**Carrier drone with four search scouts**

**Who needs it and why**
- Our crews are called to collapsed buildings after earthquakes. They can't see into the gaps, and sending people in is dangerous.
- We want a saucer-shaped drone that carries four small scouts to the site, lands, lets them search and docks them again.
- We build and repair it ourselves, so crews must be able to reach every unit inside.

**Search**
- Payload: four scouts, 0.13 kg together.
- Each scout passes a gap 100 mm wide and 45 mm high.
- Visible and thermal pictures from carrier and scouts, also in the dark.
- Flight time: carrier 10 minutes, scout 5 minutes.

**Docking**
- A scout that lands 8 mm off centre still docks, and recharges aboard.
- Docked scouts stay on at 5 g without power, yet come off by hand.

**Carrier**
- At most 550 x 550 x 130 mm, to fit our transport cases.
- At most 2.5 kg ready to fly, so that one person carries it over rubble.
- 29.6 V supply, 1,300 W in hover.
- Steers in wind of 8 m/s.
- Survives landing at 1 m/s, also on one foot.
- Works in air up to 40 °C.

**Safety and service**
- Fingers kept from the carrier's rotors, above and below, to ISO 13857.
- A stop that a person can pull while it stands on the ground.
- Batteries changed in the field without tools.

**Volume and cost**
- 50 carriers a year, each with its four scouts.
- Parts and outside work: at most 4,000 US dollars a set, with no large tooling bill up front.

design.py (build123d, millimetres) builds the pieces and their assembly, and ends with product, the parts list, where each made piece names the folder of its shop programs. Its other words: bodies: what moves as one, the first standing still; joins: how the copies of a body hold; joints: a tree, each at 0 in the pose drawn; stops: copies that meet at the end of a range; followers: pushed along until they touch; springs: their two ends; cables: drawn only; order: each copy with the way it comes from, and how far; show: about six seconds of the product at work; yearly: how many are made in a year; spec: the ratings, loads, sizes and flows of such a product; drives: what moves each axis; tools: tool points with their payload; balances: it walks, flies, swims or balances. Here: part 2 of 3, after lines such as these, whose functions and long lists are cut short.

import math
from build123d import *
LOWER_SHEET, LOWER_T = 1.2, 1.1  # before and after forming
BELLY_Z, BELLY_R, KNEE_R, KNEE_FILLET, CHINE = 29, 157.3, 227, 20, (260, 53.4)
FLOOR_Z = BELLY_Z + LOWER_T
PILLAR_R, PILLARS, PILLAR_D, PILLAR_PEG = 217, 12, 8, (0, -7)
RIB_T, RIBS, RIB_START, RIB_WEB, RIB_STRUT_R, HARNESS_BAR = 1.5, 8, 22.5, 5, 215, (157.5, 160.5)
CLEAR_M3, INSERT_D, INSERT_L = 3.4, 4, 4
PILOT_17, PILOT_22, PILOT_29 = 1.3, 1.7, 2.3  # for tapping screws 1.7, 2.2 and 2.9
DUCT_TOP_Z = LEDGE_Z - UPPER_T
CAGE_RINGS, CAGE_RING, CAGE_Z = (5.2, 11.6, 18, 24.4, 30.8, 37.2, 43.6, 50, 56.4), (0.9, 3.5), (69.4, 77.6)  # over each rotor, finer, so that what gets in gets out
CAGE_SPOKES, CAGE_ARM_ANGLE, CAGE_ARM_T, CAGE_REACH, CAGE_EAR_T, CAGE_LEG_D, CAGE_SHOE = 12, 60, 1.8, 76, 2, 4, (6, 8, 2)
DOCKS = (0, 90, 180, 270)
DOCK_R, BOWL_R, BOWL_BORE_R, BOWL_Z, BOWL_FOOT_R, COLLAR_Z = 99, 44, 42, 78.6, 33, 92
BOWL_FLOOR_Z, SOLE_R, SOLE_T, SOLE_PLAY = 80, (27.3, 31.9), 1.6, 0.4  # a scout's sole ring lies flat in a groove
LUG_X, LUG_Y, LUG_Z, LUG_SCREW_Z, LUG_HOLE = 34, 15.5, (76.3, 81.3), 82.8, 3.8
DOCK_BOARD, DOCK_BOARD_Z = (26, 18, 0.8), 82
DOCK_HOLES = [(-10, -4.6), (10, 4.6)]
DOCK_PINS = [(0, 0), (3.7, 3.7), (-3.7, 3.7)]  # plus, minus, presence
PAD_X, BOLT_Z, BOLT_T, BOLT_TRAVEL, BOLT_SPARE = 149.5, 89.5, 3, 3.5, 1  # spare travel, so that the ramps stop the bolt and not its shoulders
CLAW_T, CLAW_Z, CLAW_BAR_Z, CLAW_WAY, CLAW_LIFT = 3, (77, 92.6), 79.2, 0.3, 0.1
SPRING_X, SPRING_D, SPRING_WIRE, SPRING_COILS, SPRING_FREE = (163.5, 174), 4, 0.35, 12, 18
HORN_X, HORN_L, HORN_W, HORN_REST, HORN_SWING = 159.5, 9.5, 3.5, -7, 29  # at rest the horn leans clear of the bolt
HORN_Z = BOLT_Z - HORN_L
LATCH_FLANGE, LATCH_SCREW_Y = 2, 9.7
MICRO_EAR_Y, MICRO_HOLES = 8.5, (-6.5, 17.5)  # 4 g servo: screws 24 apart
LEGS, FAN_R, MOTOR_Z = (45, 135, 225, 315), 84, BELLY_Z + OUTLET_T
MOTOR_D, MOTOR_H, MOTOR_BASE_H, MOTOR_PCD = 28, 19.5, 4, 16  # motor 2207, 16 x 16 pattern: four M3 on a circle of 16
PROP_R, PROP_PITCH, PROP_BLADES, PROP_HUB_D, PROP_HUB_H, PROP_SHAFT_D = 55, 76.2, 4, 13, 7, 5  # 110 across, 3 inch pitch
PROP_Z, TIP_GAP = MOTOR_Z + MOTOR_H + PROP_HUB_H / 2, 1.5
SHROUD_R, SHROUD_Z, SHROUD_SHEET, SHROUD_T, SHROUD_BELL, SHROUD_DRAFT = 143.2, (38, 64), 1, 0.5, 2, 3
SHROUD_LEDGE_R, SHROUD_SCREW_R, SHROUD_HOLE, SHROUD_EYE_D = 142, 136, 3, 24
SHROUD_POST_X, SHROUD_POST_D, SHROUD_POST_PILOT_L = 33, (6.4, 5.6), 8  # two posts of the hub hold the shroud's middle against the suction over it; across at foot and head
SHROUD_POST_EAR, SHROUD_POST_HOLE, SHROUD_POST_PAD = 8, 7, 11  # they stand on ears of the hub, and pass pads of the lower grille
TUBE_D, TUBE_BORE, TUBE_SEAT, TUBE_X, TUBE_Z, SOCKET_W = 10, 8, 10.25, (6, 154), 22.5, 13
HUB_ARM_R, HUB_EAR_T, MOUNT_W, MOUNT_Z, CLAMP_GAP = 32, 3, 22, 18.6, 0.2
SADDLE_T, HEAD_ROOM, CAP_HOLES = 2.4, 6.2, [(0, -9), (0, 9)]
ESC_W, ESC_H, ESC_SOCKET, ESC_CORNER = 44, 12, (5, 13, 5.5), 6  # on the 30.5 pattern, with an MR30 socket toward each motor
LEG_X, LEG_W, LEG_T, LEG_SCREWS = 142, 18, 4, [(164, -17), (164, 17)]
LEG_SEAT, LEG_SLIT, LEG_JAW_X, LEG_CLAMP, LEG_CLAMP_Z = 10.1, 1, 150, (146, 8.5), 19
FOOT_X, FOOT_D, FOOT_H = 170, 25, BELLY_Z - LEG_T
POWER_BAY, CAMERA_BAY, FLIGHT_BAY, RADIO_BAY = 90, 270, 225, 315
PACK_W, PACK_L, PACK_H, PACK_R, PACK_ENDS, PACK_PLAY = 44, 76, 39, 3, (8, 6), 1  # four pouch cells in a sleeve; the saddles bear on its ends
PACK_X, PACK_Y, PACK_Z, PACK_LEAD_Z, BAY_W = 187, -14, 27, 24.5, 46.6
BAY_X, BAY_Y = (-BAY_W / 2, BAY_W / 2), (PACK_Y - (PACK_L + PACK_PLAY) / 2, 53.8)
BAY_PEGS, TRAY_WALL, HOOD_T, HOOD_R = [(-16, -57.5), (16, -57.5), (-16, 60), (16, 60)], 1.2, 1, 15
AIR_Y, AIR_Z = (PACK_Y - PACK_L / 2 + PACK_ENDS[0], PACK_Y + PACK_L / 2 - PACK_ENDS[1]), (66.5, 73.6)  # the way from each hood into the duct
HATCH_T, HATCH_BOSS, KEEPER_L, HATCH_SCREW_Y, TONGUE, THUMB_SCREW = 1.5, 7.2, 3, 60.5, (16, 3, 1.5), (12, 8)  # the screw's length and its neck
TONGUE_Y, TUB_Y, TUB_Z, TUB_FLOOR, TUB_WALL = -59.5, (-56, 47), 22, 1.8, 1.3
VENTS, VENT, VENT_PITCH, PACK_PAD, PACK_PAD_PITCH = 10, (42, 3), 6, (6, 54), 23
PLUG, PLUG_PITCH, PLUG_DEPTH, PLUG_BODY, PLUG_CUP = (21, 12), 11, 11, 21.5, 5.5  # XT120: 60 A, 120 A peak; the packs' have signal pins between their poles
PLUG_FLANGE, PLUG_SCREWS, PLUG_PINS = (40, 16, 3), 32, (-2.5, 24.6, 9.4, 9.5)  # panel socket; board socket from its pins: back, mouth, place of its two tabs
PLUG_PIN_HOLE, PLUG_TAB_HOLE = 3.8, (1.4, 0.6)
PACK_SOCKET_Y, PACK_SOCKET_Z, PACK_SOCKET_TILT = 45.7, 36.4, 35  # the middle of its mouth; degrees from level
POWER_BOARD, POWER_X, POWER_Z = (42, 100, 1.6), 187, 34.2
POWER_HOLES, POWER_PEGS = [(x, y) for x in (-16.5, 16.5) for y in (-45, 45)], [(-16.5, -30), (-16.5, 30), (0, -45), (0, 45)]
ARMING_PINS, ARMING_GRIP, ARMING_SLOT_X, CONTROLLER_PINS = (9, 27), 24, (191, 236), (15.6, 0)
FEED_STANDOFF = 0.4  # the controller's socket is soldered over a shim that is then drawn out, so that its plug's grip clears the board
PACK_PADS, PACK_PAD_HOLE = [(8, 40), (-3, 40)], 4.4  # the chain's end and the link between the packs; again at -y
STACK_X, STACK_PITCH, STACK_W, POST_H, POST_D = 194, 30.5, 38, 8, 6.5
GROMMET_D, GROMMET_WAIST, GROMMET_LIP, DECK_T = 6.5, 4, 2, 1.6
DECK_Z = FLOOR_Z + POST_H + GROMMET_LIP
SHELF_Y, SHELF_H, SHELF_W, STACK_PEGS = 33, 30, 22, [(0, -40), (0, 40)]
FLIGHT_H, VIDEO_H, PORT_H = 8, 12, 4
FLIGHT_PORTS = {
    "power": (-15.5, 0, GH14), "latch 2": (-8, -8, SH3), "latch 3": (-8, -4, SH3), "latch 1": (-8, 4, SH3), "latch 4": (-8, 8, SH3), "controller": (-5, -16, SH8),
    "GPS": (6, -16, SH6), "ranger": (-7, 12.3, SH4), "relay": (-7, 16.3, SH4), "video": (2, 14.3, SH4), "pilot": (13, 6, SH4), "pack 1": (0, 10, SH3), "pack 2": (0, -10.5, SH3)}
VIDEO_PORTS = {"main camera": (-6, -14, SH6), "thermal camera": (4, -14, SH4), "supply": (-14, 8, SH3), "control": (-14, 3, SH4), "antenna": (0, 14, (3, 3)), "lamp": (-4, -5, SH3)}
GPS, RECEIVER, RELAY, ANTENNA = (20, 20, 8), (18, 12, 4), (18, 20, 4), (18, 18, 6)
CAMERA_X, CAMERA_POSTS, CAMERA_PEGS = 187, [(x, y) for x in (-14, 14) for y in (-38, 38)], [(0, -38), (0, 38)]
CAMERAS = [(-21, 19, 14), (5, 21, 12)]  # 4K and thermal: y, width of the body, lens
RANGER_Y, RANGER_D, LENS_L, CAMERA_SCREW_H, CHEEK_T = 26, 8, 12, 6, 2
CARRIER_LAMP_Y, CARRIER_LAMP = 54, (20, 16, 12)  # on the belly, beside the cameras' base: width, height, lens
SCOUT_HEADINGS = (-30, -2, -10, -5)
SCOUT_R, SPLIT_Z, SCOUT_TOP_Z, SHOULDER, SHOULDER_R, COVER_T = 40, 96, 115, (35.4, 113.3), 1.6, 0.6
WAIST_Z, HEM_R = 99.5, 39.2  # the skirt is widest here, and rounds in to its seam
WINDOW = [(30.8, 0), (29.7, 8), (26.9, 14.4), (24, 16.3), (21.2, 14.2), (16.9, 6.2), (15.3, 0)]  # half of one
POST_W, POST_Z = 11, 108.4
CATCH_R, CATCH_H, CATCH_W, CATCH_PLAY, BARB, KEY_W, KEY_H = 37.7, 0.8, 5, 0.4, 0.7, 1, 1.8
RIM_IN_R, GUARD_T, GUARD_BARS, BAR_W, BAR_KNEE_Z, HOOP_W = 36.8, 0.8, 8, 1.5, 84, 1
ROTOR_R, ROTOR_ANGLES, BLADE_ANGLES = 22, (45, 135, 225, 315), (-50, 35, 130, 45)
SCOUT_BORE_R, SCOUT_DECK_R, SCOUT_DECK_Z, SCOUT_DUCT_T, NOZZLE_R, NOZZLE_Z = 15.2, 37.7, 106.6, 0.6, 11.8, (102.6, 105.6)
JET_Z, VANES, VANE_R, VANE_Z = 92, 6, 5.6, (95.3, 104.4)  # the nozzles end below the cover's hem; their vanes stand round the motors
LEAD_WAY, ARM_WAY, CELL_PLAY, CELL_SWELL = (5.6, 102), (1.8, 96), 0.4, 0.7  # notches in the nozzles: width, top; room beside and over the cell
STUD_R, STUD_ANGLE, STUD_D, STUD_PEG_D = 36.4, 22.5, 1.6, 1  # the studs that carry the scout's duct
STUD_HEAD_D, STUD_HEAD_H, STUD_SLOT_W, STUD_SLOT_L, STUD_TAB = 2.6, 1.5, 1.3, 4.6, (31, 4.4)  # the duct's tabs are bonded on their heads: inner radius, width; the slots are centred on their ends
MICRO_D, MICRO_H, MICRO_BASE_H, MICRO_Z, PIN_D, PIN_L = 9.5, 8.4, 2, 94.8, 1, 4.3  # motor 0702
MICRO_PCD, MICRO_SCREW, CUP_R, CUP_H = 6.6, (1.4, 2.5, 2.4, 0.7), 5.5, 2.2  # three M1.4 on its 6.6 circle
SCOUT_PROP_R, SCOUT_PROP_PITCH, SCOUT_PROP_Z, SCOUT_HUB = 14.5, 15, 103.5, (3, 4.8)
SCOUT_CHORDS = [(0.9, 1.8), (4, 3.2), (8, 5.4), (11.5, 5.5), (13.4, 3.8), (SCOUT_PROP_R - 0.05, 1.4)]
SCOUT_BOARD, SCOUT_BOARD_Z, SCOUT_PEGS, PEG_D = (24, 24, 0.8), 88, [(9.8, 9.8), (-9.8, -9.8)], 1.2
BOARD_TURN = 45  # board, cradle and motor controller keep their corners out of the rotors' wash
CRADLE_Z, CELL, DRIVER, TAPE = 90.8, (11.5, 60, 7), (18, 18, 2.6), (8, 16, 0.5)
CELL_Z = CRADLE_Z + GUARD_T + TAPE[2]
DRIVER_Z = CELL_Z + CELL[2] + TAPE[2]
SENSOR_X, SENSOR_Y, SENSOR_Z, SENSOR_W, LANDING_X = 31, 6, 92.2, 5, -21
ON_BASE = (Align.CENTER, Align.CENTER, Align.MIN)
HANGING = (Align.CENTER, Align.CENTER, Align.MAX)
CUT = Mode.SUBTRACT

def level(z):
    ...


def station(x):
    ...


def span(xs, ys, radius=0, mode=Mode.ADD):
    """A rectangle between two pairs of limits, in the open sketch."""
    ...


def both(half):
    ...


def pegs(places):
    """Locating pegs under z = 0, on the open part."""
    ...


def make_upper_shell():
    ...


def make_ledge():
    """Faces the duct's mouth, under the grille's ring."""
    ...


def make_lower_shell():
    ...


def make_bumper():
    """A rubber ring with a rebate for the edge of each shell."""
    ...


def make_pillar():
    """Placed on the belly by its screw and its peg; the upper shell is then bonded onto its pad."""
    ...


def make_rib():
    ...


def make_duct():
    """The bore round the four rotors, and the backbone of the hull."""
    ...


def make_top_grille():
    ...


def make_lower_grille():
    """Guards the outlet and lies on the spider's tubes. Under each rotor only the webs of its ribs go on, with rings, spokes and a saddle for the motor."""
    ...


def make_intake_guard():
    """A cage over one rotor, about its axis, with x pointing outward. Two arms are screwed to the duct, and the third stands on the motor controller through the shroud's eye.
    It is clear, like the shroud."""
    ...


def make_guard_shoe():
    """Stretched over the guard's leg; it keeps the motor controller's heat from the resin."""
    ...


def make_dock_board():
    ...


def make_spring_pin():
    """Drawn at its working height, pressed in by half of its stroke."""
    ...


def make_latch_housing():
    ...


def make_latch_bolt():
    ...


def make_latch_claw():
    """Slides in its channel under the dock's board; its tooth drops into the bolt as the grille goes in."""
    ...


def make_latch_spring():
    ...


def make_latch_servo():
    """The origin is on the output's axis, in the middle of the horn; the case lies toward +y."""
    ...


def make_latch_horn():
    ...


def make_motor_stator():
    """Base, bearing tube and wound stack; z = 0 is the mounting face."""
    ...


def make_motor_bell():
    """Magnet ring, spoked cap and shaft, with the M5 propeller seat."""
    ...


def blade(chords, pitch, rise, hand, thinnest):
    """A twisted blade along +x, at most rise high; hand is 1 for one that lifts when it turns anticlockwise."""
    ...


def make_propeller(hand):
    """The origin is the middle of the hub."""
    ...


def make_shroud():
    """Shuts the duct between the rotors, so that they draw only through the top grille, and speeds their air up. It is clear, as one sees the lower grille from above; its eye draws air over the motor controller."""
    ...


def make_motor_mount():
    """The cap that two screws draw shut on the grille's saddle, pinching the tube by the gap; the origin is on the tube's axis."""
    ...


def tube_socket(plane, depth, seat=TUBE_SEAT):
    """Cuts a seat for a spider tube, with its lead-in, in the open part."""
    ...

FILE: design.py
def make_motor_hub():
    """Joins the four tubes that carry the motors; the origin is where their axes meet. Its ears take the motor controller's screws, and two of them carry the shroud's posts."""
    top, deck = BELLY_Z - TUBE_Z, SHROUD_Z[1] - SHROUD_T - TUBE_Z
    with BuildPart() as hub:
        for plane in (Plane.YZ, Plane.XZ):
            with BuildSketch(plane):
                Circle(SOCKET_W / 2)
                span(both(SOCKET_W / 2), (0, top))
            extrude(amount=HUB_ARM_R, both=True)
        with BuildSketch(level(top)):
            RectangleRounded(STACK_W, STACK_W, 3.5)
            SlotCenterToCenter(2 * SHROUD_POST_X, SHROUD_POST_EAR, rotation=-LEGS[0])
            with Locations(*STACK_HOLES):
                Circle(CLEAR_M3 / 2, mode=CUT)
        extrude(amount=-HUB_EAR_T)
        with Locations((0, 0, deck)), PolarLocations(SHROUD_POST_X, len(SHROUD_POSTS), -LEGS[0]):
            Cone(SHROUD_POST_D[0] / 2, SHROUD_POST_D[1] / 2, deck - top, align=HANGING)
            Cylinder(PILOT_22 / 2, SHROUD_POST_PILOT_L, align=HANGING, mode=CUT)
        for angle in DOCKS:
            tube_socket(Rot(0, 0, angle) * aim((HUB_ARM_R, 0, 0), IN), HUB_ARM_R - TUBE_X[0])
    return hub.part


def make_controller():
    """Four channels in one finned case, with tapped holes in its base; z = 0 is the base. The supply lead leaves one corner, and the signal socket is on the other."""
    with BuildPart() as esc:
        with BuildSketch() as plan:
            Rectangle(ESC_W, ESC_W)
            chamfer(plan.vertices(), ESC_CORNER / math.sqrt(2))
        extrude(amount=ESC_H)
        with BuildSketch(level(ESC_H)):
            with GridLocations(5, 0, 7, 1):
                Rectangle(3, ESC_W)
        extrude(amount=-3, mode=CUT)
        with BuildSketch(level(0.5)):
            with PolarLocations(ESC_W / 2 + ESC_SOCKET[0] / 2, len(LEGS)):
                Rectangle(*ESC_SOCKET[:2])
        extrude(amount=ESC_SOCKET[2])
        with Locations(*STACK_HOLES):
            Cylinder(1.5, 6.5, align=ON_BASE, mode=CUT)
    return esc.part


def make_rod(d, length, bore=0):
    """Carbon rod or tube, along z from 0."""
    with BuildPart() as rod:
        Cylinder(d / 2, length, align=ON_BASE)
        chamfer(rod.edges().filter_by(GeomType.CIRCLE), 0.3)
        if bore:
            Cylinder(bore / 2, length, align=ON_BASE, mode=CUT)
    return rod.part


# ================================================================ Legs


def make_leg():
    """A stiff bracket that clamps a spider tube, holds it to the duct and seats a foot. It comes off by its three screws."""
    end = FOOT_X - FOOT_D / 2 - 0.5
    with BuildPart() as leg:
        with BuildSketch(level(BELLY_Z)):
            with Locations((LEG_SCREWS[0][0], 0)):
                SlotCenterToCenter(LEG_SCREWS[1][1] - LEG_SCREWS[0][1], 10, rotation=90)
            with Locations((FOOT_X, 0)):
                Circle(FOOT_D / 2 + 1.2)
            span((LEG_JAW_X + LEG_SLIT, FOOT_X), both(LEG_W / 2))
            with Locations(*LEG_SCREWS):
                Circle(CLEAR_M3 / 2, mode=CUT)
        extrude(amount=-LEG_T)
        with BuildSketch(level(FOOT_H)):
            with Locations((FOOT_X, 0)):
                Circle(FOOT_D / 2 + 1.2)
                Circle(FOOT_D / 2 + 0.2, mode=CUT)
        extrude(amount=-1.5)
        with BuildSketch(station(LEG_X)):
            with Locations((0, TUBE_Z)):
                Circle(SOCKET_W / 2)
            span(both(SOCKET_W / 2), (TUBE_Z, BELLY_Z))
        extrude(amount=end - LEG_X)
        # the clamp: a lug, slit along the tube and freed from the blind end of the seat
        with BuildSketch(level(BELLY_Z)):
            span((LEG_X, LEG_JAW_X), (0, LEG_CLAMP[1] + 3.5), 2)
        extrude(amount=LEG_CLAMP_Z - BELLY_Z)
        tube_socket(aim((LEG_X, 0, TUBE_Z), OUT), TUBE_X[1] - LEG_X, LEG_SEAT)
        with BuildSketch(level(TUBE_Z + LEG_SLIT / 2)):
            span((LEG_X, LEG_JAW_X), (0, LEG_W))
        extrude(amount=-LEG_SLIT, mode=CUT)
        with BuildSketch(level(TUBE_Z + LEG_SLIT / 2)):
            span((LEG_JAW_X, LEG_JAW_X + LEG_SLIT), (-TUBE_D / 4, LEG_W))
        extrude(amount=-TUBE_D, mode=CUT)
        with Locations((*LEG_CLAMP, TUBE_Z)):
            Cylinder(PILOT_29 / 2, BELLY_Z - TUBE_Z, align=ON_BASE, mode=CUT)
            Cylinder(1.6, TUBE_Z - LEG_CLAMP_Z, align=HANGING, mode=CUT)
    return leg.part


def make_foot():
    """A foam buffer of 13 N/mm that stiffens as it closes. A landing at 1 m/s takes 7 mm and 90 N on each of four feet, or 14 mm and 230 N on one alone."""
    with BuildPart() as foot:
        Cylinder(FOOT_D / 2, FOOT_H, align=HANGING)
        chamfer(foot.edges().sort_by(Axis.Z)[0], 2)
    return foot.part


# ================================================================ Bays, each tray about its middle on the belly's inside


def plug_outline(margin=0):
    """The keyed outline of an XT120 plug, long side along x, minus toward +x."""
    with BuildSketch() as outline:
        Rectangle(PLUG[0] + 2 * margin, PLUG[1] + 2 * margin)
        chamfer(outline.vertices().group_by(Axis.X)[-1], 3 + 0.6 * margin)
    return outline.sketch


def make_battery_tray(hand=1):
    """A closed hood over the pack, with a window to the duct's air box; hand is 1 for the bay at +x.
    Its end wall leans, so that the plug draws out past the pack's end, and finger and thumb take it by its sides."""
    top, pack_top, pocket = AIR_Z[1] - FLOOR_Z, PACK_Z + PACK_H - FLOOR_Z, TONGUE[0] / 2 + 0.5
    wall = Plane(Pos(0, 0, -FLOOR_Z) * PACK_SOCKET * Pos(0, 0, PLUG_FLANGE[2]))
    with BuildPart() as tray:
        with BuildSketch():
            span(both(BAY_X[1] + 2.4), (TONGUE_Y - 1.5, HATCH_SCREW_Y + 4), 5)
        extrude(amount=TRAY_WALL)
        with BuildSketch():
            span(both(pocket + 1.5), (TONGUE_Y - TONGUE[1] - 2, 0), 1)
        extrude(amount=TONGUE[2] + 2)
        with Locations((0, HATCH_SCREW_Y)):
            Cylinder(4, INSERT_L + 1.5, align=ON_BASE)
            Hole(INSERT_D / 2)
        pegs(BAY_PEGS)
        for grow, mode in ((HOOD_T, Mode.ADD), (0, CUT)):
            with BuildPart(mode=mode):
                with BuildSketch(Plane.XZ.offset(grow - BAY_Y[0])) as hood:
                    span(both(BAY_X[1] + grow), (0, top + grow))
                    fillet(hood.vertices().group_by(Axis.Y)[-1].sort_by(Axis.X)[-1], HOOD_R + grow)
                extrude(amount=BAY_Y[0] - HATCH_SCREW_Y)
                split(bisect_by=wall.offset(grow), keep=Keep.BOTTOM)
        # two saddles seat and centre the pack, and lead the air up its sides and over its top
        with BuildSketch(*[Plane.XZ.offset(-y) for y in (AIR_Y[0] - 3, AIR_Y[1] + 3)]) as saddle:
            span(both(BAY_X[1] + HOOD_T / 2), (pack_top - PACK_H / 2, top + HOOD_T / 2))
            fillet(saddle.vertices().group_by(Axis.Y)[-1].sort_by(Axis.X)[-1], HOOD_R + HOOD_T / 2)
            span(both((PACK_W + PACK_PLAY) / 2), (0, pack_top), PACK_R + PACK_PLAY / 2, mode=CUT)
        extrude(amount=1, both=True)
        # a stop on each side wall, with a lead-in, holds the pack endwise above the fingers' way
        with BuildSketch(*[station(x) for x in (BAY_X[0], BAY_X[1] - 4)]):
            stop = PACK_Y + (PACK_L + PACK_PLAY) / 2
            Polygon((stop + 2, 18), (stop + 2, 29), (stop, 29), (stop, 23), (stop + 1, 18), align=None)
        extrude(amount=4)
        with BuildSketch(station(BAY_X[0])):
            span(AIR_Y, (AIR_Z[0] - FLOOR_Z, top))
        extrude(amount=-HOOD_T, mode=CUT)
        with BuildSketch(wall):
            RectangleRounded(2 * BAY_X[1] + HOOD_T, PLUG_FLANGE[1], 1)
        extrude(amount=2)
        with Locations(wall), Locations(*[(x, 0) for x in both(PLUG_SCREWS / 2)]):
            Cylinder(POST_D / 2, 7.5, align=ON_BASE)
            Cylinder(PILOT_29 / 2, 7.5, align=ON_BASE, mode=CUT)
        with BuildSketch(wall):
            Rectangle(PLUG[0] + 0.6, PLUG[1] + 0.6)
        extrude(amount=3, mode=CUT)
        with BuildSketch():
            span(both(pocket), (TONGUE_Y - TONGUE[1] - 0.5, 0))
        extrude(amount=TONGUE[2] + 0.6, mode=CUT)
        if hand < 0:
            mirror(about=Plane.YZ, mode=Mode.REPLACE)
    return tray.part


def make_hatch():
    """A slotted tub that lets the cooling air in and gives the pack's leads room; z = 0 lies on the belly's outside.
    Its tongue slides in over the belly; the thumb screw is run through the insert in the boss, and stays behind it."""
    (width, reach, thick), floor, root = TONGUE, TUB_Z - BELLY_Z, TONGUE_Y + 0.5
    with BuildPart() as hatch:
        with BuildSketch():
            span(both(BAY_X[1] + 2.6), (TONGUE_Y - 3, HATCH_SCREW_Y + 6), 6)
        extrude(amount=-HATCH_T)
        with BuildSketch():
            span(both(BAY_X[1] + TUB_WALL), (TUB_Y[0] - TUB_WALL, TUB_Y[1] + TUB_WALL), 3)
        extrude(amount=floor - TUB_FLOOR)
        chamfer(hatch.edges().group_by(Axis.Z)[0], 0.8)
        with BuildSketch():
            span(both(1.5), (TUB_Y[1], HATCH_SCREW_Y))
            with Locations((0, HATCH_SCREW_Y)):
                Circle(4.5)
        extrude(amount=-HATCH_BOSS)
        with BuildSketch():
            span(BAY_X, TUB_Y, 3 - TUB_WALL)
        extrude(amount=floor, mode=CUT)
        with BuildSketch(level(floor)):
            with Locations((0, sum(AIR_Y) / 2)), GridLocations(0, VENT_PITCH, 1, VENTS):
                SlotOverall(*VENT)
        extrude(amount=-TUB_FLOOR, mode=CUT)
        with BuildSketch(Plane.YZ):
            under, tip = LOWER_T + 0.1, TONGUE_Y - reach
            Polygon((TUB_Y[0], 0), (TUB_Y[0], under + thick), (tip, under + thick), (tip, under + 0.5), (tip + 1, under), (root, under), (root, 0), align=None)
        extrude(amount=width / 2, both=True)
        with Locations((0, HATCH_SCREW_Y)):
            Hole(CLEAR_M3 / 2)
        with Locations((0, HATCH_SCREW_Y, -HATCH_BOSS)):
            Cylinder(INSERT_D / 2, KEEPER_L + 0.5, align=ON_BASE, mode=CUT)
    return hatch.part


def make_thumb_screw():
    """Captive: its neck is thinner than its thread's core."""
    length, neck = THUMB_SCREW
    with BuildPart() as screw:
        with BuildSketch(Plane.XZ):
            Polygon((0, -length), (1.2, -length), (1.5, 0.3 - length), (1.5, -neck - 0.3), (1.1, -neck), (1.1, 0), (6, 0), (6, 3.5), (5.5, 4), (0, 4), align=None)
        revolve(axis=Axis.Z)
        with PolarLocations(6.4, 12):
            Cylinder(0.9, 4, align=ON_BASE, mode=CUT)
    return screw.part


def make_pack_pad():
    """As squeezed between the hatch and the pack, from 7 thick."""
    with BuildPart() as pad:
        Box(*PACK_PAD, PACK_Z - TUB_Z, align=ON_BASE)
    return pad.part


def make_pack():
    """Four pouch cells in a sleeve. Their tabs and the protection board are at the far end, and the leads run back under them. It drops out with the hatch."""
    with BuildPart() as pack:
        with BuildSketch(Plane.XZ):
            span(both(PACK_W / 2), (0, PACK_H), PACK_R)
        extrude(amount=PACK_L / 2, both=True)
        chamfer([edge for face in pack.faces().filter_by(Axis.Y) for edge in face.edges()], 0.6)
        with BuildSketch(Plane.XZ.offset(PACK_L / 2)):
            span(both(PLUG_PITCH / 2 + 4), (TUB_Z + 0.3 - PACK_Z, 4), 1.5)
        extrude(amount=-PACK_ENDS[0])
    return pack.part


def solder_cups(z, way):
    """Both solder cups of an XT120, in their sleeves, on the open part."""
    with Locations(*[(x, 0, z) for x in both(PLUG_PITCH / 2)]):
        Cylinder(3, PLUG_CUP, align=ON_BASE if way > 0 else HANGING)


def make_pack_socket():
    """An XT120 panel socket; its mouth is at z = 0 and looks down."""
    shroud, mouth = plug_outline(), plug_outline(-0.95)
    with BuildPart() as socket:
        with BuildSketch():
            SlotOverall(*PLUG_FLANGE[:2])
            with Locations(*[(x, 0) for x in both(PLUG_SCREWS / 2)]):
                Circle(1.6, mode=CUT)
        extrude(amount=PLUG_FLANGE[2])
        extrude(shroud, amount=PLUG_BODY)
        solder_cups(PLUG_BODY, 1)
        extrude(mouth, amount=PLUG_DEPTH, mode=CUT)
    return socket.part


def make_board_socket():
    """A right-angle XT120 that lies on a board; its mouth is at z = 0 and looks down, and the board is at +y."""
    shroud, mouth, (back, front, _, _) = plug_outline(), plug_outline(-0.95), PLUG_PINS
    with BuildPart() as socket:
        extrude(shroud, amount=front - back)
        extrude(mouth, amount=PLUG_DEPTH, mode=CUT)
        with BuildSketch(Plane.XZ):
            with Locations(*[(x, front) for x in both(PLUG_PITCH / 2)]):
                Circle(1.75)
        extrude(amount=-(PLUG[1] / 2 + POWER_BOARD[2] + 0.8))
    return socket.part

def make_lead_plug():
    """An XT120 plug on a lead; z = 0 meets the socket's mouth."""
    grip, nose = plug_outline(), plug_outline(-1)
    with BuildPart() as plug:
        extrude(grip, amount=PLUG_DEPTH - PLUG_BODY)
        extrude(nose, amount=PLUG_DEPTH)
        solder_cups(PLUG_DEPTH - PLUG_BODY, -1)
    return plug.part


def make_arming_plug():
    """An anti-spark XT120 plug with both poles bridged, and a grip with a lip for finger and thumb and an eye for its flag."""
    grip, nose = plug_outline(), plug_outline(-1)
    with BuildPart() as plug:
        extrude(grip, amount=-ARMING_GRIP)
        extrude(nose, amount=PLUG_DEPTH)
        with BuildSketch(level(-ARMING_GRIP)):
            RectangleRounded(PLUG[0] + 5, PLUG[1], 2)
        extrude(amount=3)
        with Locations((0, 0, 6.5 - ARMING_GRIP)):
            Cylinder(2, 20, rotation=(90, 0, 0), mode=CUT)
    return plug.part


def make_power_tray():
    """Open toward the rim, where the arming socket hangs through the belly."""
    x, y = POWER_HOLES[-1]
    with BuildPart() as tray:
        with BuildSketch():
            RectangleRounded(2 * x + 8, 2 * y + 8, 4)
            span((4 - x, 2 * x), both(y - 4), 3, mode=CUT)
        extrude(amount=TRAY_WALL)
        pegs(POWER_PEGS)
        with Locations(*POWER_HOLES):
            Cylinder(3.75, POWER_Z - FLOOR_Z, align=ON_BASE)
            Hole(INSERT_D / 2)
    return tray.part


def make_power_board():
    _, _, tab_x, tab_y = PLUG_PINS
    with BuildPart() as board:
        with BuildSketch():
            RectangleRounded(*POWER_BOARD[:2], 3)
            with Locations(*POWER_HOLES):
                Circle(1.6, mode=CUT)
            with Locations(*[(x, side * y) for x, y in PACK_PADS for side in (-1, 1)]):
                Circle(PACK_PAD_HOLE / 2, mode=CUT)
            for (x, y), way in ((ARMING_PINS, 1), (CONTROLLER_PINS, -1)):
                with Locations(*[(x, y + pin) for pin in both(PLUG_PITCH / 2)]):
                    Circle(PLUG_PIN_HOLE / 2, mode=CUT)
                with Locations(*[(x + way * tab_x, y + tab) for tab in both(tab_y)]):
                    SlotOverall(*PLUG_TAB_HOLE, mode=CUT)
        extrude(amount=POWER_BOARD[2])
    return board.part


def make_stack_tray():
    """Posts for a 30.5 board, a pad on one side and a shelf for an antenna on the other."""
    with BuildPart() as tray:
        with BuildSketch():
            span(both(STACK_W / 2), both(STACK_W / 2), 3.5)
            span(both(SHELF_W / 2), both(SHELF_Y + SHELF_W / 2), 3)
            RectangleRounded(STACK_PITCH - 7, STACK_PITCH - 7, 3, mode=CUT)
        extrude(amount=TRAY_WALL)
        with BuildSketch():
            with Locations((0, -SHELF_Y)):
                Rectangle(14, TRAY_WALL)
                Rectangle(TRAY_WALL, 14)
        extrude(amount=SHELF_H)
        with BuildSketch(level(SHELF_H)):
            with Locations((0, -SHELF_Y)):
                RectangleRounded(SHELF_W, SHELF_W, 3)
        extrude(amount=-TRAY_WALL)
        pegs(STACK_PEGS)
        with Locations(*STACK_HOLES):
            Cylinder(POST_D / 2, POST_H, align=ON_BASE)
            Hole(PILOT_29 / 2)
    return tray.part


def make_stack_board(height, ports):
    """A bought board on the 30.5 pattern, with its parts under a shield and its keyed sockets on top."""
    with BuildPart() as board:
        with BuildSketch():
            RectangleRounded(STACK_W, STACK_W, 3.5)
            with Locations(*STACK_HOLES):
                Circle(GROMMET_WAIST / 2, mode=CUT)
        extrude(amount=DECK_T)
        with BuildSketch(level(DECK_T)):
            Rectangle(STACK_W - 2, STACK_PITCH - 9)
            Rectangle(STACK_PITCH - 9, STACK_W - 2)
        extrude(amount=height - DECK_T - PORT_H)
        for x, y, size in ports.values():
            with Locations((x, y, height)):
                Box(*size, PORT_H, align=HANGING)
    return board.part


def make_module(length, width, height):
    """A small bought unit in its shrink sleeve or case."""
    with BuildPart() as module:
        Box(length, width, height, align=ON_BASE)
        fillet(module.edges().filter_by(Axis.Z), min(length, width) / 10)
        chamfer(module.edges().group_by(Axis.Z)[-1], height / 10)
    return module.part


def make_grommet():
    with BuildPart() as grommet:
        Cylinder(GROMMET_D / 2, 2 * GROMMET_LIP + DECK_T, align=ON_BASE)
        with BuildSketch(level(GROMMET_LIP)):
            Circle(GROMMET_D)
            Circle(GROMMET_WAIST / 2, mode=CUT)
        extrude(amount=DECK_T, mode=CUT)
        Hole(1.5)
    return grommet.part


def make_camera_base():
    with BuildPart() as base:
        with BuildSketch():
            RectangleRounded(*[2 * c + 8 for c in CAMERA_POSTS[-1]], 4)
            RectangleRounded(*[2 * c - 7 for c in CAMERA_POSTS[-1]], 3, mode=CUT)
        extrude(amount=TRAY_WALL)
        pegs(CAMERA_PEGS)
        with Locations(*CAMERA_POSTS):
            Cylinder(POST_D / 2, POST_H, align=ON_BASE)
            Hole(PILOT_29 / 2)
    return base.part


def make_camera_bracket():
    with BuildPart() as bracket:
        with BuildSketch():
            RectangleRounded(*[2 * c + 8 for c in CAMERA_POSTS[-1]], 4)
            with Locations(*CAMERA_POSTS):
                Circle(GROMMET_WAIST / 2, mode=CUT)
            for y, lens in [(y, lens) for y, _, lens in CAMERAS] + [(RANGER_Y, RANGER_D)]:
                with Locations((0, y)):
                    Circle(lens / 2 + 0.2, mode=CUT)
        extrude(amount=DECK_T)
        for y, width, _ in CAMERAS:
            with BuildSketch(station(width / 2), station(-width / 2 - CHEEK_T)):
                span((y - 4, y + 4), (0, DECK_T + CAMERA_SCREW_H))
                with Locations((y, DECK_T + CAMERA_SCREW_H)):
                    Circle(4)
                    Circle(1.15, mode=CUT)
            extrude(amount=CHEEK_T)
    return bracket.part


def make_camera(width, lens):
    """Looks down; z = 0 is the front of its body, which has an M2 thread in each side."""
    with BuildPart() as camera:
        Box(width, width, 2 * CAMERA_SCREW_H, align=ON_BASE)
        fillet(camera.edges().filter_by(Axis.Z), 2)
        Cylinder(lens / 2, LENS_L, align=HANGING)
        chamfer(camera.edges().sort_by(Axis.Z)[0], 1)
        with Locations(*[(x, 0, CAMERA_SCREW_H) for x in both(width / 2)]):
            Cylinder(1, 8, rotation=(0, 90, 0), mode=CUT)
    return camera.part


def make_range_finder():
    with BuildPart() as finder:
        Box(18, 12, 6, align=ON_BASE)
        Cylinder(RANGER_D / 2, LENS_L, align=HANGING)
    return finder.part


def make_carrier_lamp():
    """Its lens looks down through the belly; z = 0 is bonded to the belly's inside."""
    width, height, lens = CARRIER_LAMP
    with BuildPart() as lamp:
        Box(width, width, height, align=ON_BASE)
        with BuildSketch(level(height)):
            with GridLocations(5, 0, 4, 1):
                Rectangle(2, width)
        extrude(amount=-8, mode=CUT)
        Cylinder(lens / 2, LOWER_T, align=HANGING)
    return lamp.part


# ================================================================ Scouts. They keep the heights at which they dock.


def cover_form(inset=0):
    """Half section of a scout's cover, as a solid drum."""
    with BuildSketch() as form:
        with BuildLine():
            TangentArc((0, SCOUT_TOP_Z - inset), (SHOULDER[0] - 0.7 * inset, SHOULDER[1] - inset), tangent=(1, 0))
            TangentArc((SCOUT_R - inset, WAIST_Z), (SHOULDER[0] - 0.7 * inset, SHOULDER[1] - inset), tangent=(0, 1))
            TangentArc((SCOUT_R - inset, WAIST_Z), (HEM_R - 1.1 * inset, SPLIT_Z), tangent=(0, -1))
            Polyline((HEM_R - 1.1 * inset, SPLIT_Z), (0, SPLIT_Z), (0, SCOUT_TOP_Z - inset))
        make_face()
        fillet(form.vertices().sort_by_distance(SHOULDER)[0], SHOULDER_R - inset)
    return form.sketch


def make_scout_cover():
    outside, inside = cover_form(), cover_form(COVER_T)
    with BuildSketch() as window:
        with BuildLine():
            Spline(*WINDOW, *[(x, -y) for x, y in WINDOW[-2:0:-1]], periodic=True)
        make_face()
    with BuildPart() as cover:
        with BuildSketch(Plane.XZ):
            add(outside)
            add(inside, mode=CUT)
        revolve(axis=Axis.Z)
        # four catches for the frame's barbs; each goes between two keys, which set the windows between the rotors
        with BuildSketch(level(SPLIT_Z)):
            with PolarLocations(0, len(ROTOR_ANGLES)):
                span((0, SCOUT_R), both(CATCH_W / 2))
            Circle(HEM_R - 0.1, mode=Mode.INTERSECT)
            Circle(CATCH_R, mode=CUT)
        extrude(amount=CATCH_H)
        with BuildSketch(level(POST_Z)):
            RectangleRounded(POST_W, POST_W, 2, rotation=45)
            RectangleRounded(POST_W - 2 * COVER_T, POST_W - 2 * COVER_T, 2 - COVER_T, rotation=45, mode=CUT)
        extrude(amount=SCOUT_TOP_Z - COVER_T / 2 - POST_Z)
        with BuildSketch(level(SHOULDER[1] - 2)):
            with PolarLocations(0, 4):
                add(window.sketch)
        extrude(amount=5, mode=CUT)
    return cover.part


def scout_nozzle():
    """Round one rotor, about its axis, with x pointing outward: a bore that narrows to a tube, with vanes that take the swirl out of the jet."""
    (low, high), (foot, crown), wall, top = NOZZLE_Z, VANE_Z, SCOUT_DUCT_T, SCOUT_DECK_Z + SCOUT_DUCT_T
    inside = [(NOZZLE_R, JET_Z), (NOZZLE_R, low), (SCOUT_BORE_R, high), (SCOUT_BORE_R, top)]
    root, reach = NOZZLE_R + wall / 2, (SCOUT_BORE_R - NOZZLE_R) * (crown - low) / (high - low)
    with BuildPart() as nozzle:
        with BuildSketch(Plane.XZ):
            Polygon((NOZZLE_R + wall, JET_Z), (NOZZLE_R + wall, low - wall / 2), (SCOUT_BORE_R + wall, high - wall / 2), (SCOUT_BORE_R + wall, top), *reversed(inside), align=None)
        revolve(axis=Axis.Z)
        with BuildSketch(*[Plane(Rot(0, 0, 360 / VANES * (k + 0.5)) * Plane.XZ.location) for k in range(VANES)]):
            Polygon((VANE_R, foot), (root, foot), (root, low), (root + reach, crown), (VANE_R, crown), align=None)
        extrude(amount=wall / 2, both=True)
        # it goes down over the frame's arm, and over the leads on the inner side
        for side, (width, z) in ((1, ARM_WAY), (-1, LEAD_WAY)):
            with BuildSketch(level(JET_Z)):
                span((side * (NOZZLE_R - 1), side * SCOUT_BORE_R), both(width / 2))
            extrude(amount=z - JET_Z, mode=CUT)
    return nozzle.part


def make_scout_duct():
    """Four nozzles, joined at their mouths. The room between them is open, and is the second intake: air comes in under the cover's hem and rises there to the rotors."""
    nozzle, rotors = scout_nozzle(), PolarLocations(ROTOR_R, len(ROTOR_ANGLES), ROTOR_ANGLES[0]).locations
    with BuildPart() as duct:
        with Locations(rotors):
            add(nozzle)
        with BuildSketch(level(SCOUT_DECK_Z)):
            with PolarLocations(0, len(ROTOR_ANGLES), STUD_ANGLE):
                span((STUD_TAB[0], SCOUT_DECK_R), both(STUD_TAB[1] / 2))
            with PolarLocations(SCOUT_DECK_R, len(ROTOR_ANGLES), STUD_ANGLE):
                SlotOverall(STUD_SLOT_L, STUD_SLOT_W, mode=CUT)  # radial, so that the pegs centre the duct however the two prints shrink; the epoxy fills them
            with Locations(rotors):
                Circle(SCOUT_BORE_R + SCOUT_DUCT_T / 2, mode=CUT)
        extrude(amount=SCOUT_DUCT_T)
        # the cell's sides shut the notches that it lies in
        with BuildSketch(level(JET_Z)):
            Rectangle(CELL[0] + 2 * CELL_PLAY, CELL[1])
        extrude(amount=CELL_Z + CELL[2] + CELL_SWELL - JET_Z, mode=CUT)
    return duct.part


def make_scout_frame():
    """A tapered cage on an open sole of two hoops, with arms, motor cups, and the cradle for cell and board. Its bars stand beside the rotors' wash."""
    (inner, outer), sole, rim_z, board_top = SOLE_R, BOWL_FLOOR_Z, SPLIT_Z - GUARD_T, SCOUT_BOARD_Z + SCOUT_BOARD[2]
    hook_r, hook_z, cup_z, cradle = CATCH_R - 0.1, SPLIT_Z + CATCH_H + CATCH_PLAY, MICRO_Z - CUP_H, 2 * SCOUT_PEGS[0][0]
    bar = [((inner + outer) / 2, sole + SOLE_T / 2), ((inner + outer) / 2, BAR_KNEE_Z), (RIM_IN_R + 0.6, SPLIT_Z - 0.2)]
    with BuildPart() as frame:
        with BuildSketch(Plane.XZ):
            Polygon((inner + 0.4, sole), (outer - 0.4, sole), (outer, sole + 0.4), (outer, sole + SOLE_T), (inner, sole + SOLE_T), (inner, sole + 0.4), align=None)
            span((inner + HOOP_W, outer - HOOP_W), (sole, sole + SOLE_T), mode=CUT)
            span((RIM_IN_R, HEM_R), (rim_z, SPLIT_Z))
        revolve(axis=Axis.Z)
        with BuildSketch(level(sole)):
            for start, width in ((0, HOOP_W), (180 / GUARD_BARS, BAR_W)):
                with PolarLocations(0, GUARD_BARS, start):
                    span((inner + HOOP_W / 2, outer - HOOP_W / 2), both(width / 2))
        extrude(amount=SOLE_T)
        with BuildSketch(*[Plane(Rot(0, 0, 360 / GUARD_BARS * (k + 0.5)) * Plane.XZ.location) for k in range(GUARD_BARS)]):
            Polygon(*[(r + 0.5, z) for r, z in bar], *[(r - 0.5, z) for r, z in reversed(bar)], align=None)
        extrude(amount=BAR_W / 2, both=True)
        # barbs and keys for the cover, studs for the duct
        with BuildSketch(*[Plane(Rot(0, 0, a) * Plane.XZ.location) for a in (0, 90, 180, 270)]):
            Polygon((hook_r - GUARD_T - 0.1, rim_z), (hook_r - 0.1, rim_z), (hook_r - 0.1, hook_z), (hook_r + BARB, hook_z), (hook_r + BARB, hook_z + 0.3),
                    (hook_r - 0.1, hook_z + 1.8), (hook_r - GUARD_T - 0.1, hook_z + 1.8), align=None)
        extrude(amount=1.5, both=True)
        with BuildSketch(level(SPLIT_Z)):
            with PolarLocations(0, len(ROTOR_ANGLES)):
                for side in (-1, 1):
                    span((RIM_IN_R + 0.2, HEM_R - 1.1), (side * (CATCH_W / 2 + 0.3), side * (CATCH_W / 2 + 0.3 + KEY_W)))
        extrude(amount=KEY_H)
        with Locations((0, 0, SCOUT_DECK_Z)), PolarLocations(STUD_R, len(ROTOR_ANGLES), STUD_ANGLE):
            Cylinder(STUD_D / 2, SCOUT_DECK_Z - rim_z + 1, align=HANGING)
            Cone(STUD_D / 2, STUD_HEAD_D / 2, STUD_HEAD_H, align=HANGING)
            Cylinder(STUD_PEG_D / 2, SCOUT_DUCT_T, align=ON_BASE)
        # the cradle, with a spine for the cell's tape and a tab for the landing camera
        with BuildSketch(level(CRADLE_Z)):
            RectangleRounded(cradle + 2.4, cradle + 2.4, 1.2, rotation=BOARD_TURN)
            span((LANDING_X, 0), both(1))
            with Locations((LANDING_X, 0)):
                Rectangle(SENSOR_W, SENSOR_W)
            with BuildSketch(mode=CUT):
                RectangleRounded(cradle - 2, cradle - 2, 2, rotation=BOARD_TURN)
                Rectangle(TAPE[0], CELL[1], mode=CUT)
        extrude(amount=GUARD_T)
        with BuildSketch(*[Plane(Rot(0, 0, a) * Plane.XZ.location) for a in ROTOR_ANGLES]):
            Polygon((9.5, CRADLE_Z), (13, CRADLE_Z), (ROTOR_R - CUP_R + 0.4, cup_z), (RIM_IN_R - 1.5, cup_z), (RIM_IN_R + 0.6, SPLIT_Z - 0.4), (RIM_IN_R - 1, SPLIT_Z - 0.4),
                    (ROTOR_R + CUP_R, MICRO_Z), (ROTOR_R - CUP_R, MICRO_Z), (9.5, CRADLE_Z + GUARD_T), align=None)
        extrude(amount=0.6, both=True)
        with Locations((0, 0, cup_z)), PolarLocations(ROTOR_R, len(ROTOR_ANGLES), ROTOR_ANGLES[0]):
            Cylinder(CUP_R, CUP_H, align=ON_BASE)
            Cylinder(CUP_R - GUARD_T, CUP_H - GUARD_T, align=ON_BASE, mode=CUT)
            with PolarLocations(MICRO_PCD / 2, 3):
                Cylinder(0.8, CUP_H, align=ON_BASE, mode=CUT)
        with Locations(turned([BOARD_TURN], *[Pos(x, y, board_top) for x, y in SCOUT_PEGS])):
            Cylinder(1.15, CRADLE_Z - board_top, align=ON_BASE)
            Cylinder(PEG_D / 2, SCOUT_BOARD[2] + 0.3, align=HANGING)
        # a shelf under the two sensors and the lamp
        with BuildSketch(level(SENSOR_Z - SENSOR_W / 2)):
            span((SENSOR_X - 1.2, RIM_IN_R), both(13.4))
            Circle(SENSOR_X + 2.7, mode=Mode.INTERSECT)
        extrude(amount=-GUARD_T)
    return frame.part


def make_scout_board():
    with BuildPart() as board:
        with BuildSketch():
            RectangleRounded(*SCOUT_BOARD[:2], 1.5)
            with Locations(*SCOUT_PEGS):
                Circle(PEG_D / 2 + 0.15, mode=CUT)
        extrude(amount=SCOUT_BOARD[2])
    return board.part


def make_tape():
    with BuildPart() as tape:
        Box(*TAPE, align=ON_BASE)
    return tape.part


def make_scout_sensor(lens):
    """A sensor or lamp that looks along +x; the origin is the middle of its back."""
    with BuildPart() as sensor:
        with BuildSketch(station(0)):
            Rectangle(SENSOR_W, SENSOR_W)
        extrude(amount=2.5)
        with BuildSketch(station(2.5)):
            Circle(lens / 2)
        extrude(amount=1.8)
    return sensor.part


def make_scout_stator():
    """z = 0 is its mounting face."""
    with BuildPart() as stator:
        Cylinder(MICRO_D / 2, MICRO_BASE_H, align=ON_BASE)
        Cylinder(3.6, MICRO_H - 1.5, align=ON_BASE)
        Cylinder(PIN_D / 2 + 0.02, MICRO_H, align=ON_BASE, mode=CUT)
        with Locations(*MICRO_SCREW_HOLES):
            Cylinder(MICRO_SCREW[0] / 2, MICRO_BASE_H + 0.3, align=ON_BASE, mode=CUT)
    return stator.part


def make_scout_shaft():
    """The shaft with its bell."""
    skirt = MICRO_BASE_H + 0.5
    with BuildPart() as shaft:
        with BuildSketch(Plane.XZ):
            Polygon((0, 0.3), (PIN_D / 2, 0.3), (PIN_D / 2, MICRO_H - 1.5), (1.5, MICRO_H - 1.5), (1.5, MICRO_H - 1.2), (3.9, MICRO_H - 1.2), (3.9, skirt), (MICRO_D / 2, skirt),
                    (MICRO_D / 2, MICRO_H - 0.8), (3.5, MICRO_H), (PIN_D / 2, MICRO_H), (PIN_D / 2, MICRO_H + PIN_L), (0, MICRO_H + PIN_L), align=None)
        revolve(axis=Axis.Z)
    return shaft.part


def make_scout_propeller(hand):
    """z = 0 is the foot of its hub."""
    one = blade(SCOUT_CHORDS, SCOUT_PROP_PITCH, 1.8, hand, 0.18)
    with BuildPart() as propeller:
        Cylinder(SCOUT_HUB[0] / 2, SCOUT_HUB[1], align=ON_BASE, rotation=(0, 0, 90))
        fillet(propeller.edges().sort_by(Axis.Z)[-1], 0.8)
        with Locations((0, 0, SCOUT_HUB[1] - 1.7)), PolarLocations(0, 2):
            add(one)
        Cylinder(PIN_D / 2 - 0.01, MICRO_Z + MICRO_H + PIN_L - SCOUT_PROP_Z, align=ON_BASE, mode=CUT)
    return propeller.part


# ================================================================ Standard parts


def make_screw(d, length, head_d, head_h, point=0.3):
    """A button or pan head on z = 0, with its drive."""
    with BuildPart() as screw:
        with BuildSketch(Plane.XZ):
            Polygon((0, -length), (max(d / 2 - point, 0.2), -length), (d / 2, point - length), (d / 2, 0), (head_d / 2, 0), (head_d / 2, 0.3 * head_h),
                    (0.3 * head_d, head_h), (0, head_h), align=None)
        revolve(axis=Axis.Z)
        with BuildSketch(level(head_h)):
            RegularPolygon(d / 3, 6, major_radius=False)
        extrude(amount=-0.6 * head_h, mode=CUT)
    return screw.part


def make_insert(length):
    with BuildPart() as insert:
        Cylinder(INSERT_D / 2, length, align=HANGING)
        Hole(1.5)
    return insert.part


def make_lock_nut():
    with BuildPart() as nut:
        with BuildSketch():
            RegularPolygon(4, 6, major_radius=False)
        extrude(amount=4.7)
        Cylinder(3.6, 6.2, align=ON_BASE)
        Hole(PROP_SHAFT_D / 2)
    return nut.part


# ================================================================ Where the copies stand

UP, DOWN, OUT, IN = (0, 0, 1), (0, 0, -1), (1, 0, 0), (-1, 0, 0)


def aim(point, way):
    """A place at point, whose z axis points that way."""
    return Plane(point, z_dir=way).location


def turned(angles, *places):
    """Each of the places, at each of the angles about the centre line."""
    return [Rot(0, 0, a) * p for a in angles for p in places]


def within(frames, *places):
    return [f * p for f in frames for p in places]


STACK_HOLES, MOTOR_HOLES = ([(x, y) for x in both(side / 2) for y in both(side / 2)] for side in (STACK_PITCH, MOTOR_PCD / math.sqrt(2)))
MICRO_SCREW_HOLES = [tuple(Vector(MICRO_PCD / 2, 0).rotate(Axis.Z, a))[:2] for a in (0, 120, 240)]
PILLAR_PLACES = turned(range(0, 360, 360 // PILLARS), Pos(PILLAR_R, 0, FLOOR_Z))
LEG_SCREW_PLACES = turned(LEGS, *[aim((x, y, BELLY_Z - LEG_T), DOWN) for x, y in LEG_SCREWS])
PACKS = [Pos(PACK_X, 0, 0), Pos(-PACK_X, 0, 0)]
PACK_SOCKET = Pos(0, PACK_SOCKET_Y, PACK_SOCKET_Z) * Rot(PACK_SOCKET_TILT - 90, 0, 0)
PACK_SOCKETS = within(PACKS, PACK_SOCKET)
HATCH_SCREW_PLACES = within(PACKS, aim((0, HATCH_SCREW_Y, BELLY_Z - HATCH_BOSS), DOWN))
FANS, HUB = turned(LEGS, Pos(FAN_R, 0, 0)), Rot(0, 0, LEGS[0])
SHROUD_POSTS = [(x, 0) for x in both(SHROUD_POST_X)]
MOTORS = within(FANS, Pos(0, 0, MOTOR_Z))
MOTOR_SCREW_PLACES = within(FANS, *[aim((x, y, MOTOR_Z - SADDLE_T), DOWN) for x, y in MOTOR_HOLES])
CAGE_EARS = turned(both(CAGE_ARM_ANGLE), Pos(CAGE_REACH, 0, 0))
CAGE_SCREW_PLACES = within(within(FANS, *CAGE_EARS), Pos(0, 0, CAGE_Z[1]))
HUB_SCREW_PLACES = within([HUB], *[aim((x, y, BELLY_Z - HUB_EAR_T), DOWN) for x, y in STACK_HOLES])
DOCK_FRAMES = turned(DOCKS, Pos(DOCK_R, 0, 0))
SCOUTS = [Pos(dock.position) * Rot(0, 0, angle + heading) for dock, angle, heading in zip(DOCK_FRAMES, DOCKS, SCOUT_HEADINGS)]
SCOUT_MOTORS = within(SCOUTS, *turned(ROTOR_ANGLES, Pos(ROTOR_R, 0, 0)))
ROTORS = [scout * Pos(Vector(ROTOR_R, 0).rotate(Axis.Z, a)) * Rot(0, 0, BLADE_ANGLES[(j + k) % 4] - DOCKS[k]) for k, scout in enumerate(SCOUTS) for j, a in enumerate(ROTOR_ANGLES)]
STACKS = turned((FLIGHT_BAY, RADIO_BAY), Pos(STACK_X, 0, 0))
POWER, CAMERA = Rot(0, 0, POWER_BAY) * Pos(POWER_X, 0, 0), Rot(0, 0, CAMERA_BAY) * Pos(CAMERA_X, 0, 0)
DAMPERS = within(STACKS, *[Pos(x, y, FLOOR_Z + POST_H) for x, y in STACK_HOLES]) + within([CAMERA], *[Pos(x, y, FLOOR_Z + POST_H) for x, y in CAMERA_POSTS])
ARMING = POWER * Plane((ARMING_PINS[0] + PLUG_PINS[1], ARMING_PINS[1], POWER_Z - PLUG[1] / 2), x_dir=(0, -1, 0), z_dir=IN).location
FEED = POWER * Plane((CONTROLLER_PINS[0] - PLUG_PINS[1], CONTROLLER_PINS[1], POWER_Z + POWER_BOARD[2] + FEED_STANDOFF + PLUG[1] / 2), x_dir=(0, -1, 0), z_dir=OUT).location

PLACES = {
    "Pillar": PILLAR_PLACES,
    "Pillar insert": within(PILLAR_PLACES, aim((0, 0, 0), DOWN)),
    "Shell screw": within(PILLAR_PLACES, aim((0, 0, -LOWER_T), DOWN)),
    "Rib": turned([RIB_START + 360 / RIBS * k for k in range(RIBS)], Plane.XZ.offset(-RIB_T / 2).location),
    "Dock screw": within(DOCK_FRAMES, *[Pos(LUG_X, y, LUG_SCREW_Z) for y in both(LUG_Y)]),
    "Dock insert": within(DOCK_FRAMES, *[Pos(LUG_X, y, LUG_Z[1]) for y in both(LUG_Y)]),
    "Dock board": within(DOCK_FRAMES, Pos(0, 0, DOCK_BOARD_Z)),
    "Dock board screw": within(DOCK_FRAMES, *[Pos(x, y, DOCK_BOARD_Z + DOCK_BOARD[2]) for x, y in DOCK_HOLES]),
    "Spring pin": within(DOCK_FRAMES, *[Pos(x, y, DOCK_BOARD_Z + DOCK_BOARD[2]) for x, y in DOCK_PINS]),
    "Latch housing": turned(DOCKS, Pos(PAD_X, 0, BOLT_Z)),
    "Latch claw": within(DOCK_FRAMES, Plane.XZ.offset(-CLAW_T / 2).location),
    "Latch spring": turned(DOCKS, aim((SPRING_X[0], 0, BOLT_Z), OUT)),
    "Latch servo": turned(DOCKS, Pos(HORN_X, 0, HORN_Z)),
    "Latch servo screw": turned(DOCKS, *[aim((HORN_X + x, MICRO_EAR_Y + 1, HORN_Z), (0, 1, 0)) for x in MICRO_HOLES]),
    "Latch screw": turned(DOCKS, *[aim((PAD_X + LATCH_FLANGE, y, BOLT_Z), OUT) for y in both(LATCH_SCREW_Y)]),
    "Latch horn": turned(DOCKS, Pos(HORN_X, 0, HORN_Z) * Rot(0, HORN_REST, 0)),
    "Shroud screw": turned(DOCKS, aim((SHROUD_SCREW_R, 0, SHROUD_Z[1] - SHROUD_T), DOWN)) + [Pos(x, y, SHROUD_Z[1]) for x, y in SHROUD_POSTS],
    "Motor mount": within(FANS, Pos(0, 0, TUBE_Z)),
    "Motor screw": MOTOR_SCREW_PLACES,
    "Mount screw": within(FANS, *[aim((x, y, MOUNT_Z), DOWN) for x, y in CAP_HOLES]),
    "Mount insert": within(FANS, *[aim((x, y, TUBE_Z + CLAMP_GAP / 2), DOWN) for x, y in CAP_HOLES]),
    "Guard screw": CAGE_SCREW_PLACES,
    "Guard shoe": within(FANS, Pos(-CAGE_REACH, 0, MOTOR_Z + ESC_H)),
    "Propeller A": within(FANS[0::2], Pos(0, 0, PROP_Z)),
    "Propeller B": within(FANS[1::2], Pos(0, 0, PROP_Z)),
    "Propeller nut": within(MOTORS, Pos(0, 0, MOTOR_H + PROP_HUB_H)),
    "Hub screw": HUB_SCREW_PLACES,
    "Spider tube": turned(LEGS, aim((TUBE_X[0], 0, TUBE_Z), OUT)),
    "Leg": turned(LEGS, Pos()),
    "Leg screw": LEG_SCREW_PLACES,
    "Leg insert": within(LEG_SCREW_PLACES, Pos(0, 0, -LEG_T - LOWER_T)),
    "Leg clamp screw": turned(LEGS, aim((*LEG_CLAMP, LEG_CLAMP_Z), DOWN)),

    "Foot": turned(LEGS, Pos(FOOT_X, 0, FOOT_H)),
    "Hatch": within(PACKS, Pos(0, 0, BELLY_Z)),
    "Hatch screw": HATCH_SCREW_PLACES,
    "Hatch keeper": HATCH_SCREW_PLACES,
    "Hatch insert": within(HATCH_SCREW_PLACES, Pos(0, 0, -HATCH_BOSS - LOWER_T)),
    "Battery pack": within(PACKS, Pos(0, PACK_Y, PACK_Z)),
    "Pack pad": within(PACKS, *[Pos(x, PACK_Y, TUB_Z) for x in both(PACK_PAD_PITCH / 2)]),
    "Pack socket screw": within(PACK_SOCKETS, *[aim((x, 0, 0), DOWN) for x in both(PLUG_SCREWS / 2)]),
    "Power board screw": within([POWER], *[Pos(x, y, POWER_Z + POWER_BOARD[2]) for x, y in POWER_HOLES]),
    "Power board insert": within([POWER], *[Pos(x, y, POWER_Z) for x, y in POWER_HOLES]),
    "Stack tray": within(STACKS, Pos(0, 0, FLOOR_Z)),
    "Grommet": DAMPERS,
    "Grommet screw": within(DAMPERS, Pos(0, 0, 2 * GROMMET_LIP + DECK_T)),
    "Camera screw": within([CAMERA], *[aim((s * (w / 2 + CHEEK_T), y, DECK_Z + DECK_T + CAMERA_SCREW_H), (s, 0, 0)) for y, w, _ in CAMERAS for s in (-1, 1)]),
    "Scout board": within(SCOUTS, Pos(0, 0, SCOUT_BOARD_Z) * Rot(0, 0, BOARD_TURN)),
    "Scout tape": within(SCOUTS, *[Pos(0, 0, z - TAPE[2]) for z in (CELL_Z, DRIVER_Z)]),
    "Scout cell": within(SCOUTS, Pos(0, 0, CELL_Z)),
    "Scout camera": within(SCOUTS, Pos(SENSOR_X, 0, SENSOR_Z)),
    "Scout thermal array": within(SCOUTS, Pos(SENSOR_X, -SENSOR_Y, SENSOR_Z)),
    "Scout lamp": within(SCOUTS, Pos(SENSOR_X, SENSOR_Y, SENSOR_Z)),
    "Scout landing camera": within(SCOUTS, Pos(LANDING_X, 0, CRADLE_Z) * Rot(0, 90, 0)),
    "Scout motor controller": within(SCOUTS, Pos(0, 0, DRIVER_Z) * Rot(0, 0, BOARD_TURN)),
    "Scout motor": within(SCOUT_MOTORS, Pos(0, 0, MICRO_Z)),
    "Scout motor screw": within(SCOUT_MOTORS, *[aim((x, y, MICRO_Z - GUARD_T), DOWN) for x, y in MICRO_SCREW_HOLES]),
    "Scout propeller A": within(ROTORS[0::2], Pos(0, 0, SCOUT_PROP_Z)),
    "Scout propeller B": within(ROTORS[1::2], Pos(0, 0, SCOUT_PROP_Z)),
}


def at(places, piece):
    return [place * piece for place in (PLACES[places] if isinstance(places, str) else places)]


if __name__ == "__main__":
    insert = make_insert(INSERT_L)
    m3 = {length: make_screw(3, length, 5.7, 1.65) for length in (5, 6, 8, 10)}
    tapping_17 = make_screw(1.7, 5, 3.2, 1.4, 1.3)
    tapping_22 = make_screw(2.2, 6.5, 4.2, 1.8, 1.7)
    tapping_29 = {length: make_screw(2.9, length, 5.5, 2.4, 2.3) for length in (9.5, 13)}
    assembly = Compound(children=[
        Location() * make_upper_shell(),  # Upper shell-1
        Location() * make_lower_shell(),  # Lower shell-1
        Location() * make_bumper(),  # Bumper-1
        Location() * make_duct(),  # Duct-1
        Location((0, 0, DUCT_TOP_Z)) * make_ledge(),  # Ledge-1
        Location() * make_top_grille(),  # Top grille-1
        Location() * make_lower_grille(),  # Lower grille-1
        *at("Pillar", make_pillar()),  # Pillar
        *at("Pillar insert", insert),  # Pillar insert
        *at("Shell screw", m3[6]),  # Shell screw
        *at("Rib", make_rib()),  # Rib
        *at("Dock screw", m3[6]),  # Dock screw
        *at("Dock insert", insert),  # Dock insert
        *at("Dock board", make_dock_board()),  # Dock board
        *at("Dock board screw", tapping_17),  # Dock board screw
        *at("Spring pin", make_spring_pin()),  # Spring pin
        *at("Latch housing", make_latch_housing()),  # Latch housing
        *at("Latch housing", make_latch_bolt()),  # Latch bolt
        *at("Latch claw", make_latch_claw()),  # Latch claw
        *at("Latch spring", make_latch_spring()),  # Latch spring
        *at("Latch servo", make_latch_servo()),  # Latch servo
        *at("Latch horn", make_latch_horn()),  # Latch horn
        *at("Latch servo screw", tapping_17),  # Latch servo screw
        *at("Latch screw", tapping_22),  # Latch screw
        *at(MOTORS, make_motor_stator()),  # Motor stator
        *at(MOTORS, make_motor_bell()),  # Motor bell
        *at("Propeller A", make_propeller(-1)),  # Propeller A
        *at("Propeller B", make_propeller(1)),  # Propeller B
        *at("Propeller nut", make_lock_nut()),  # Propeller nut
        *at("Motor mount", make_motor_mount()),  # Motor mount
        *at("Motor screw", m3[6]),  # Motor screw
        *at("Mount screw", m3[8]),  # Mount screw
        *at("Mount insert", insert),  # Mount insert
        *at(FANS, make_intake_guard()),  # Intake guard
        *at("Guard shoe", make_guard_shoe()),  # Guard shoe
        *at("Guard screw", tapping_22),  # Guard screw
        Location() * make_shroud(),  # Shroud-1
        *at("Shroud screw", tapping_22),  # Shroud screw
        HUB * Pos(0, 0, TUBE_Z) * make_motor_hub(),  # Motor hub-1
        HUB * Pos(0, 0, MOTOR_Z) * make_controller(),  # Motor controller-1
        *at("Hub screw", m3[10]),  # Hub screw
        *at("Spider tube", make_rod(TUBE_D, TUBE_X[1] - TUBE_X[0], TUBE_BORE)),  # Spider tube
        *at("Leg", make_leg()),  # Leg
        *at("Leg screw", m3[10]),  # Leg screw
        *at("Leg clamp screw", tapping_29[9.5]),  # Leg clamp screw
        *at("Leg insert", insert),  # Leg insert
        *at("Foot", make_foot()),  # Foot
        PACKS[0] * Pos(0, 0, FLOOR_Z) * make_battery_tray(),  # Right battery tray-1
        PACKS[1] * Pos(0, 0, FLOOR_Z) * make_battery_tray(-1),  # Left battery tray-1
        *at("Hatch", make_hatch()),  # Hatch
        *at("Pack pad", make_pack_pad()),  # Pack pad
        *at("Hatch screw", make_thumb_screw()),  # Hatch screw
        *at("Hatch keeper", make_insert(KEEPER_L)),  # Hatch keeper
        *at("Hatch insert", insert),  # Hatch insert
        *at("Battery pack", make_pack()),  # Battery pack
        *at(PACK_SOCKETS, make_lead_plug()),  # Pack plug
        *at(PACK_SOCKETS, make_pack_socket()),  # Pack socket
        *at("Pack socket screw", tapping_29[9.5]),  # Pack socket screw
        POWER * Pos(0, 0, FLOOR_Z) * make_power_tray(),  # Power tray-1
        POWER * Pos(0, 0, POWER_Z) * make_power_board(),  # Power board-1
        *at("Power board screw", m3[5]),  # Power board screw
        *at("Power board insert", insert),  # Power board insert
        FEED * make_board_socket(),  # Controller socket-1
        FEED * make_lead_plug(),  # Controller plug-1
        ARMING * make_board_socket(),  # Arming socket-1
        ARMING * make_arming_plug(),  # Arming plug-1
        *at("Stack tray", make_stack_tray()),  # Stack tray
        STACKS[0] * Pos(0, 0, DECK_Z) * make_stack_board(FLIGHT_H, FLIGHT_PORTS),  # Flight controller-1
        STACKS[0] * Pos(0, -SHELF_Y, FLOOR_Z + SHELF_H) * make_module(*GPS),  # GPS receiver-1
        STACKS[0] * Pos(0, SHELF_Y, FLOOR_Z + TRAY_WALL) * make_module(*RECEIVER),  # Pilot receiver-1
        STACKS[1] * Pos(0, 0, DECK_Z) * make_stack_board(VIDEO_H, VIDEO_PORTS),  # Video unit-1
        STACKS[1] * Pos(0, -SHELF_Y, FLOOR_Z + SHELF_H) * make_module(*RELAY),  # Relay radio-1
        STACKS[1] * Pos(0, SHELF_Y, FLOOR_Z + TRAY_WALL) * make_module(*ANTENNA),  # Video antenna-1
        *at("Grommet", make_grommet()),  # Grommet
        *at("Grommet screw", tapping_29[13]),  # Grommet screw
        CAMERA * Pos(0, 0, FLOOR_Z) * make_camera_base(),  # Camera base-1
        CAMERA * Pos(0, 0, DECK_Z) * make_camera_bracket(),  # Camera bracket-1
        CAMERA * Pos(0, CAMERAS[0][0], DECK_Z + DECK_T) * make_camera(*CAMERAS[0][1:]),  # Main camera-1
        CAMERA * Pos(0, CAMERAS[1][0], DECK_Z + DECK_T) * make_camera(*CAMERAS[1][1:]),  # Thermal camera-1
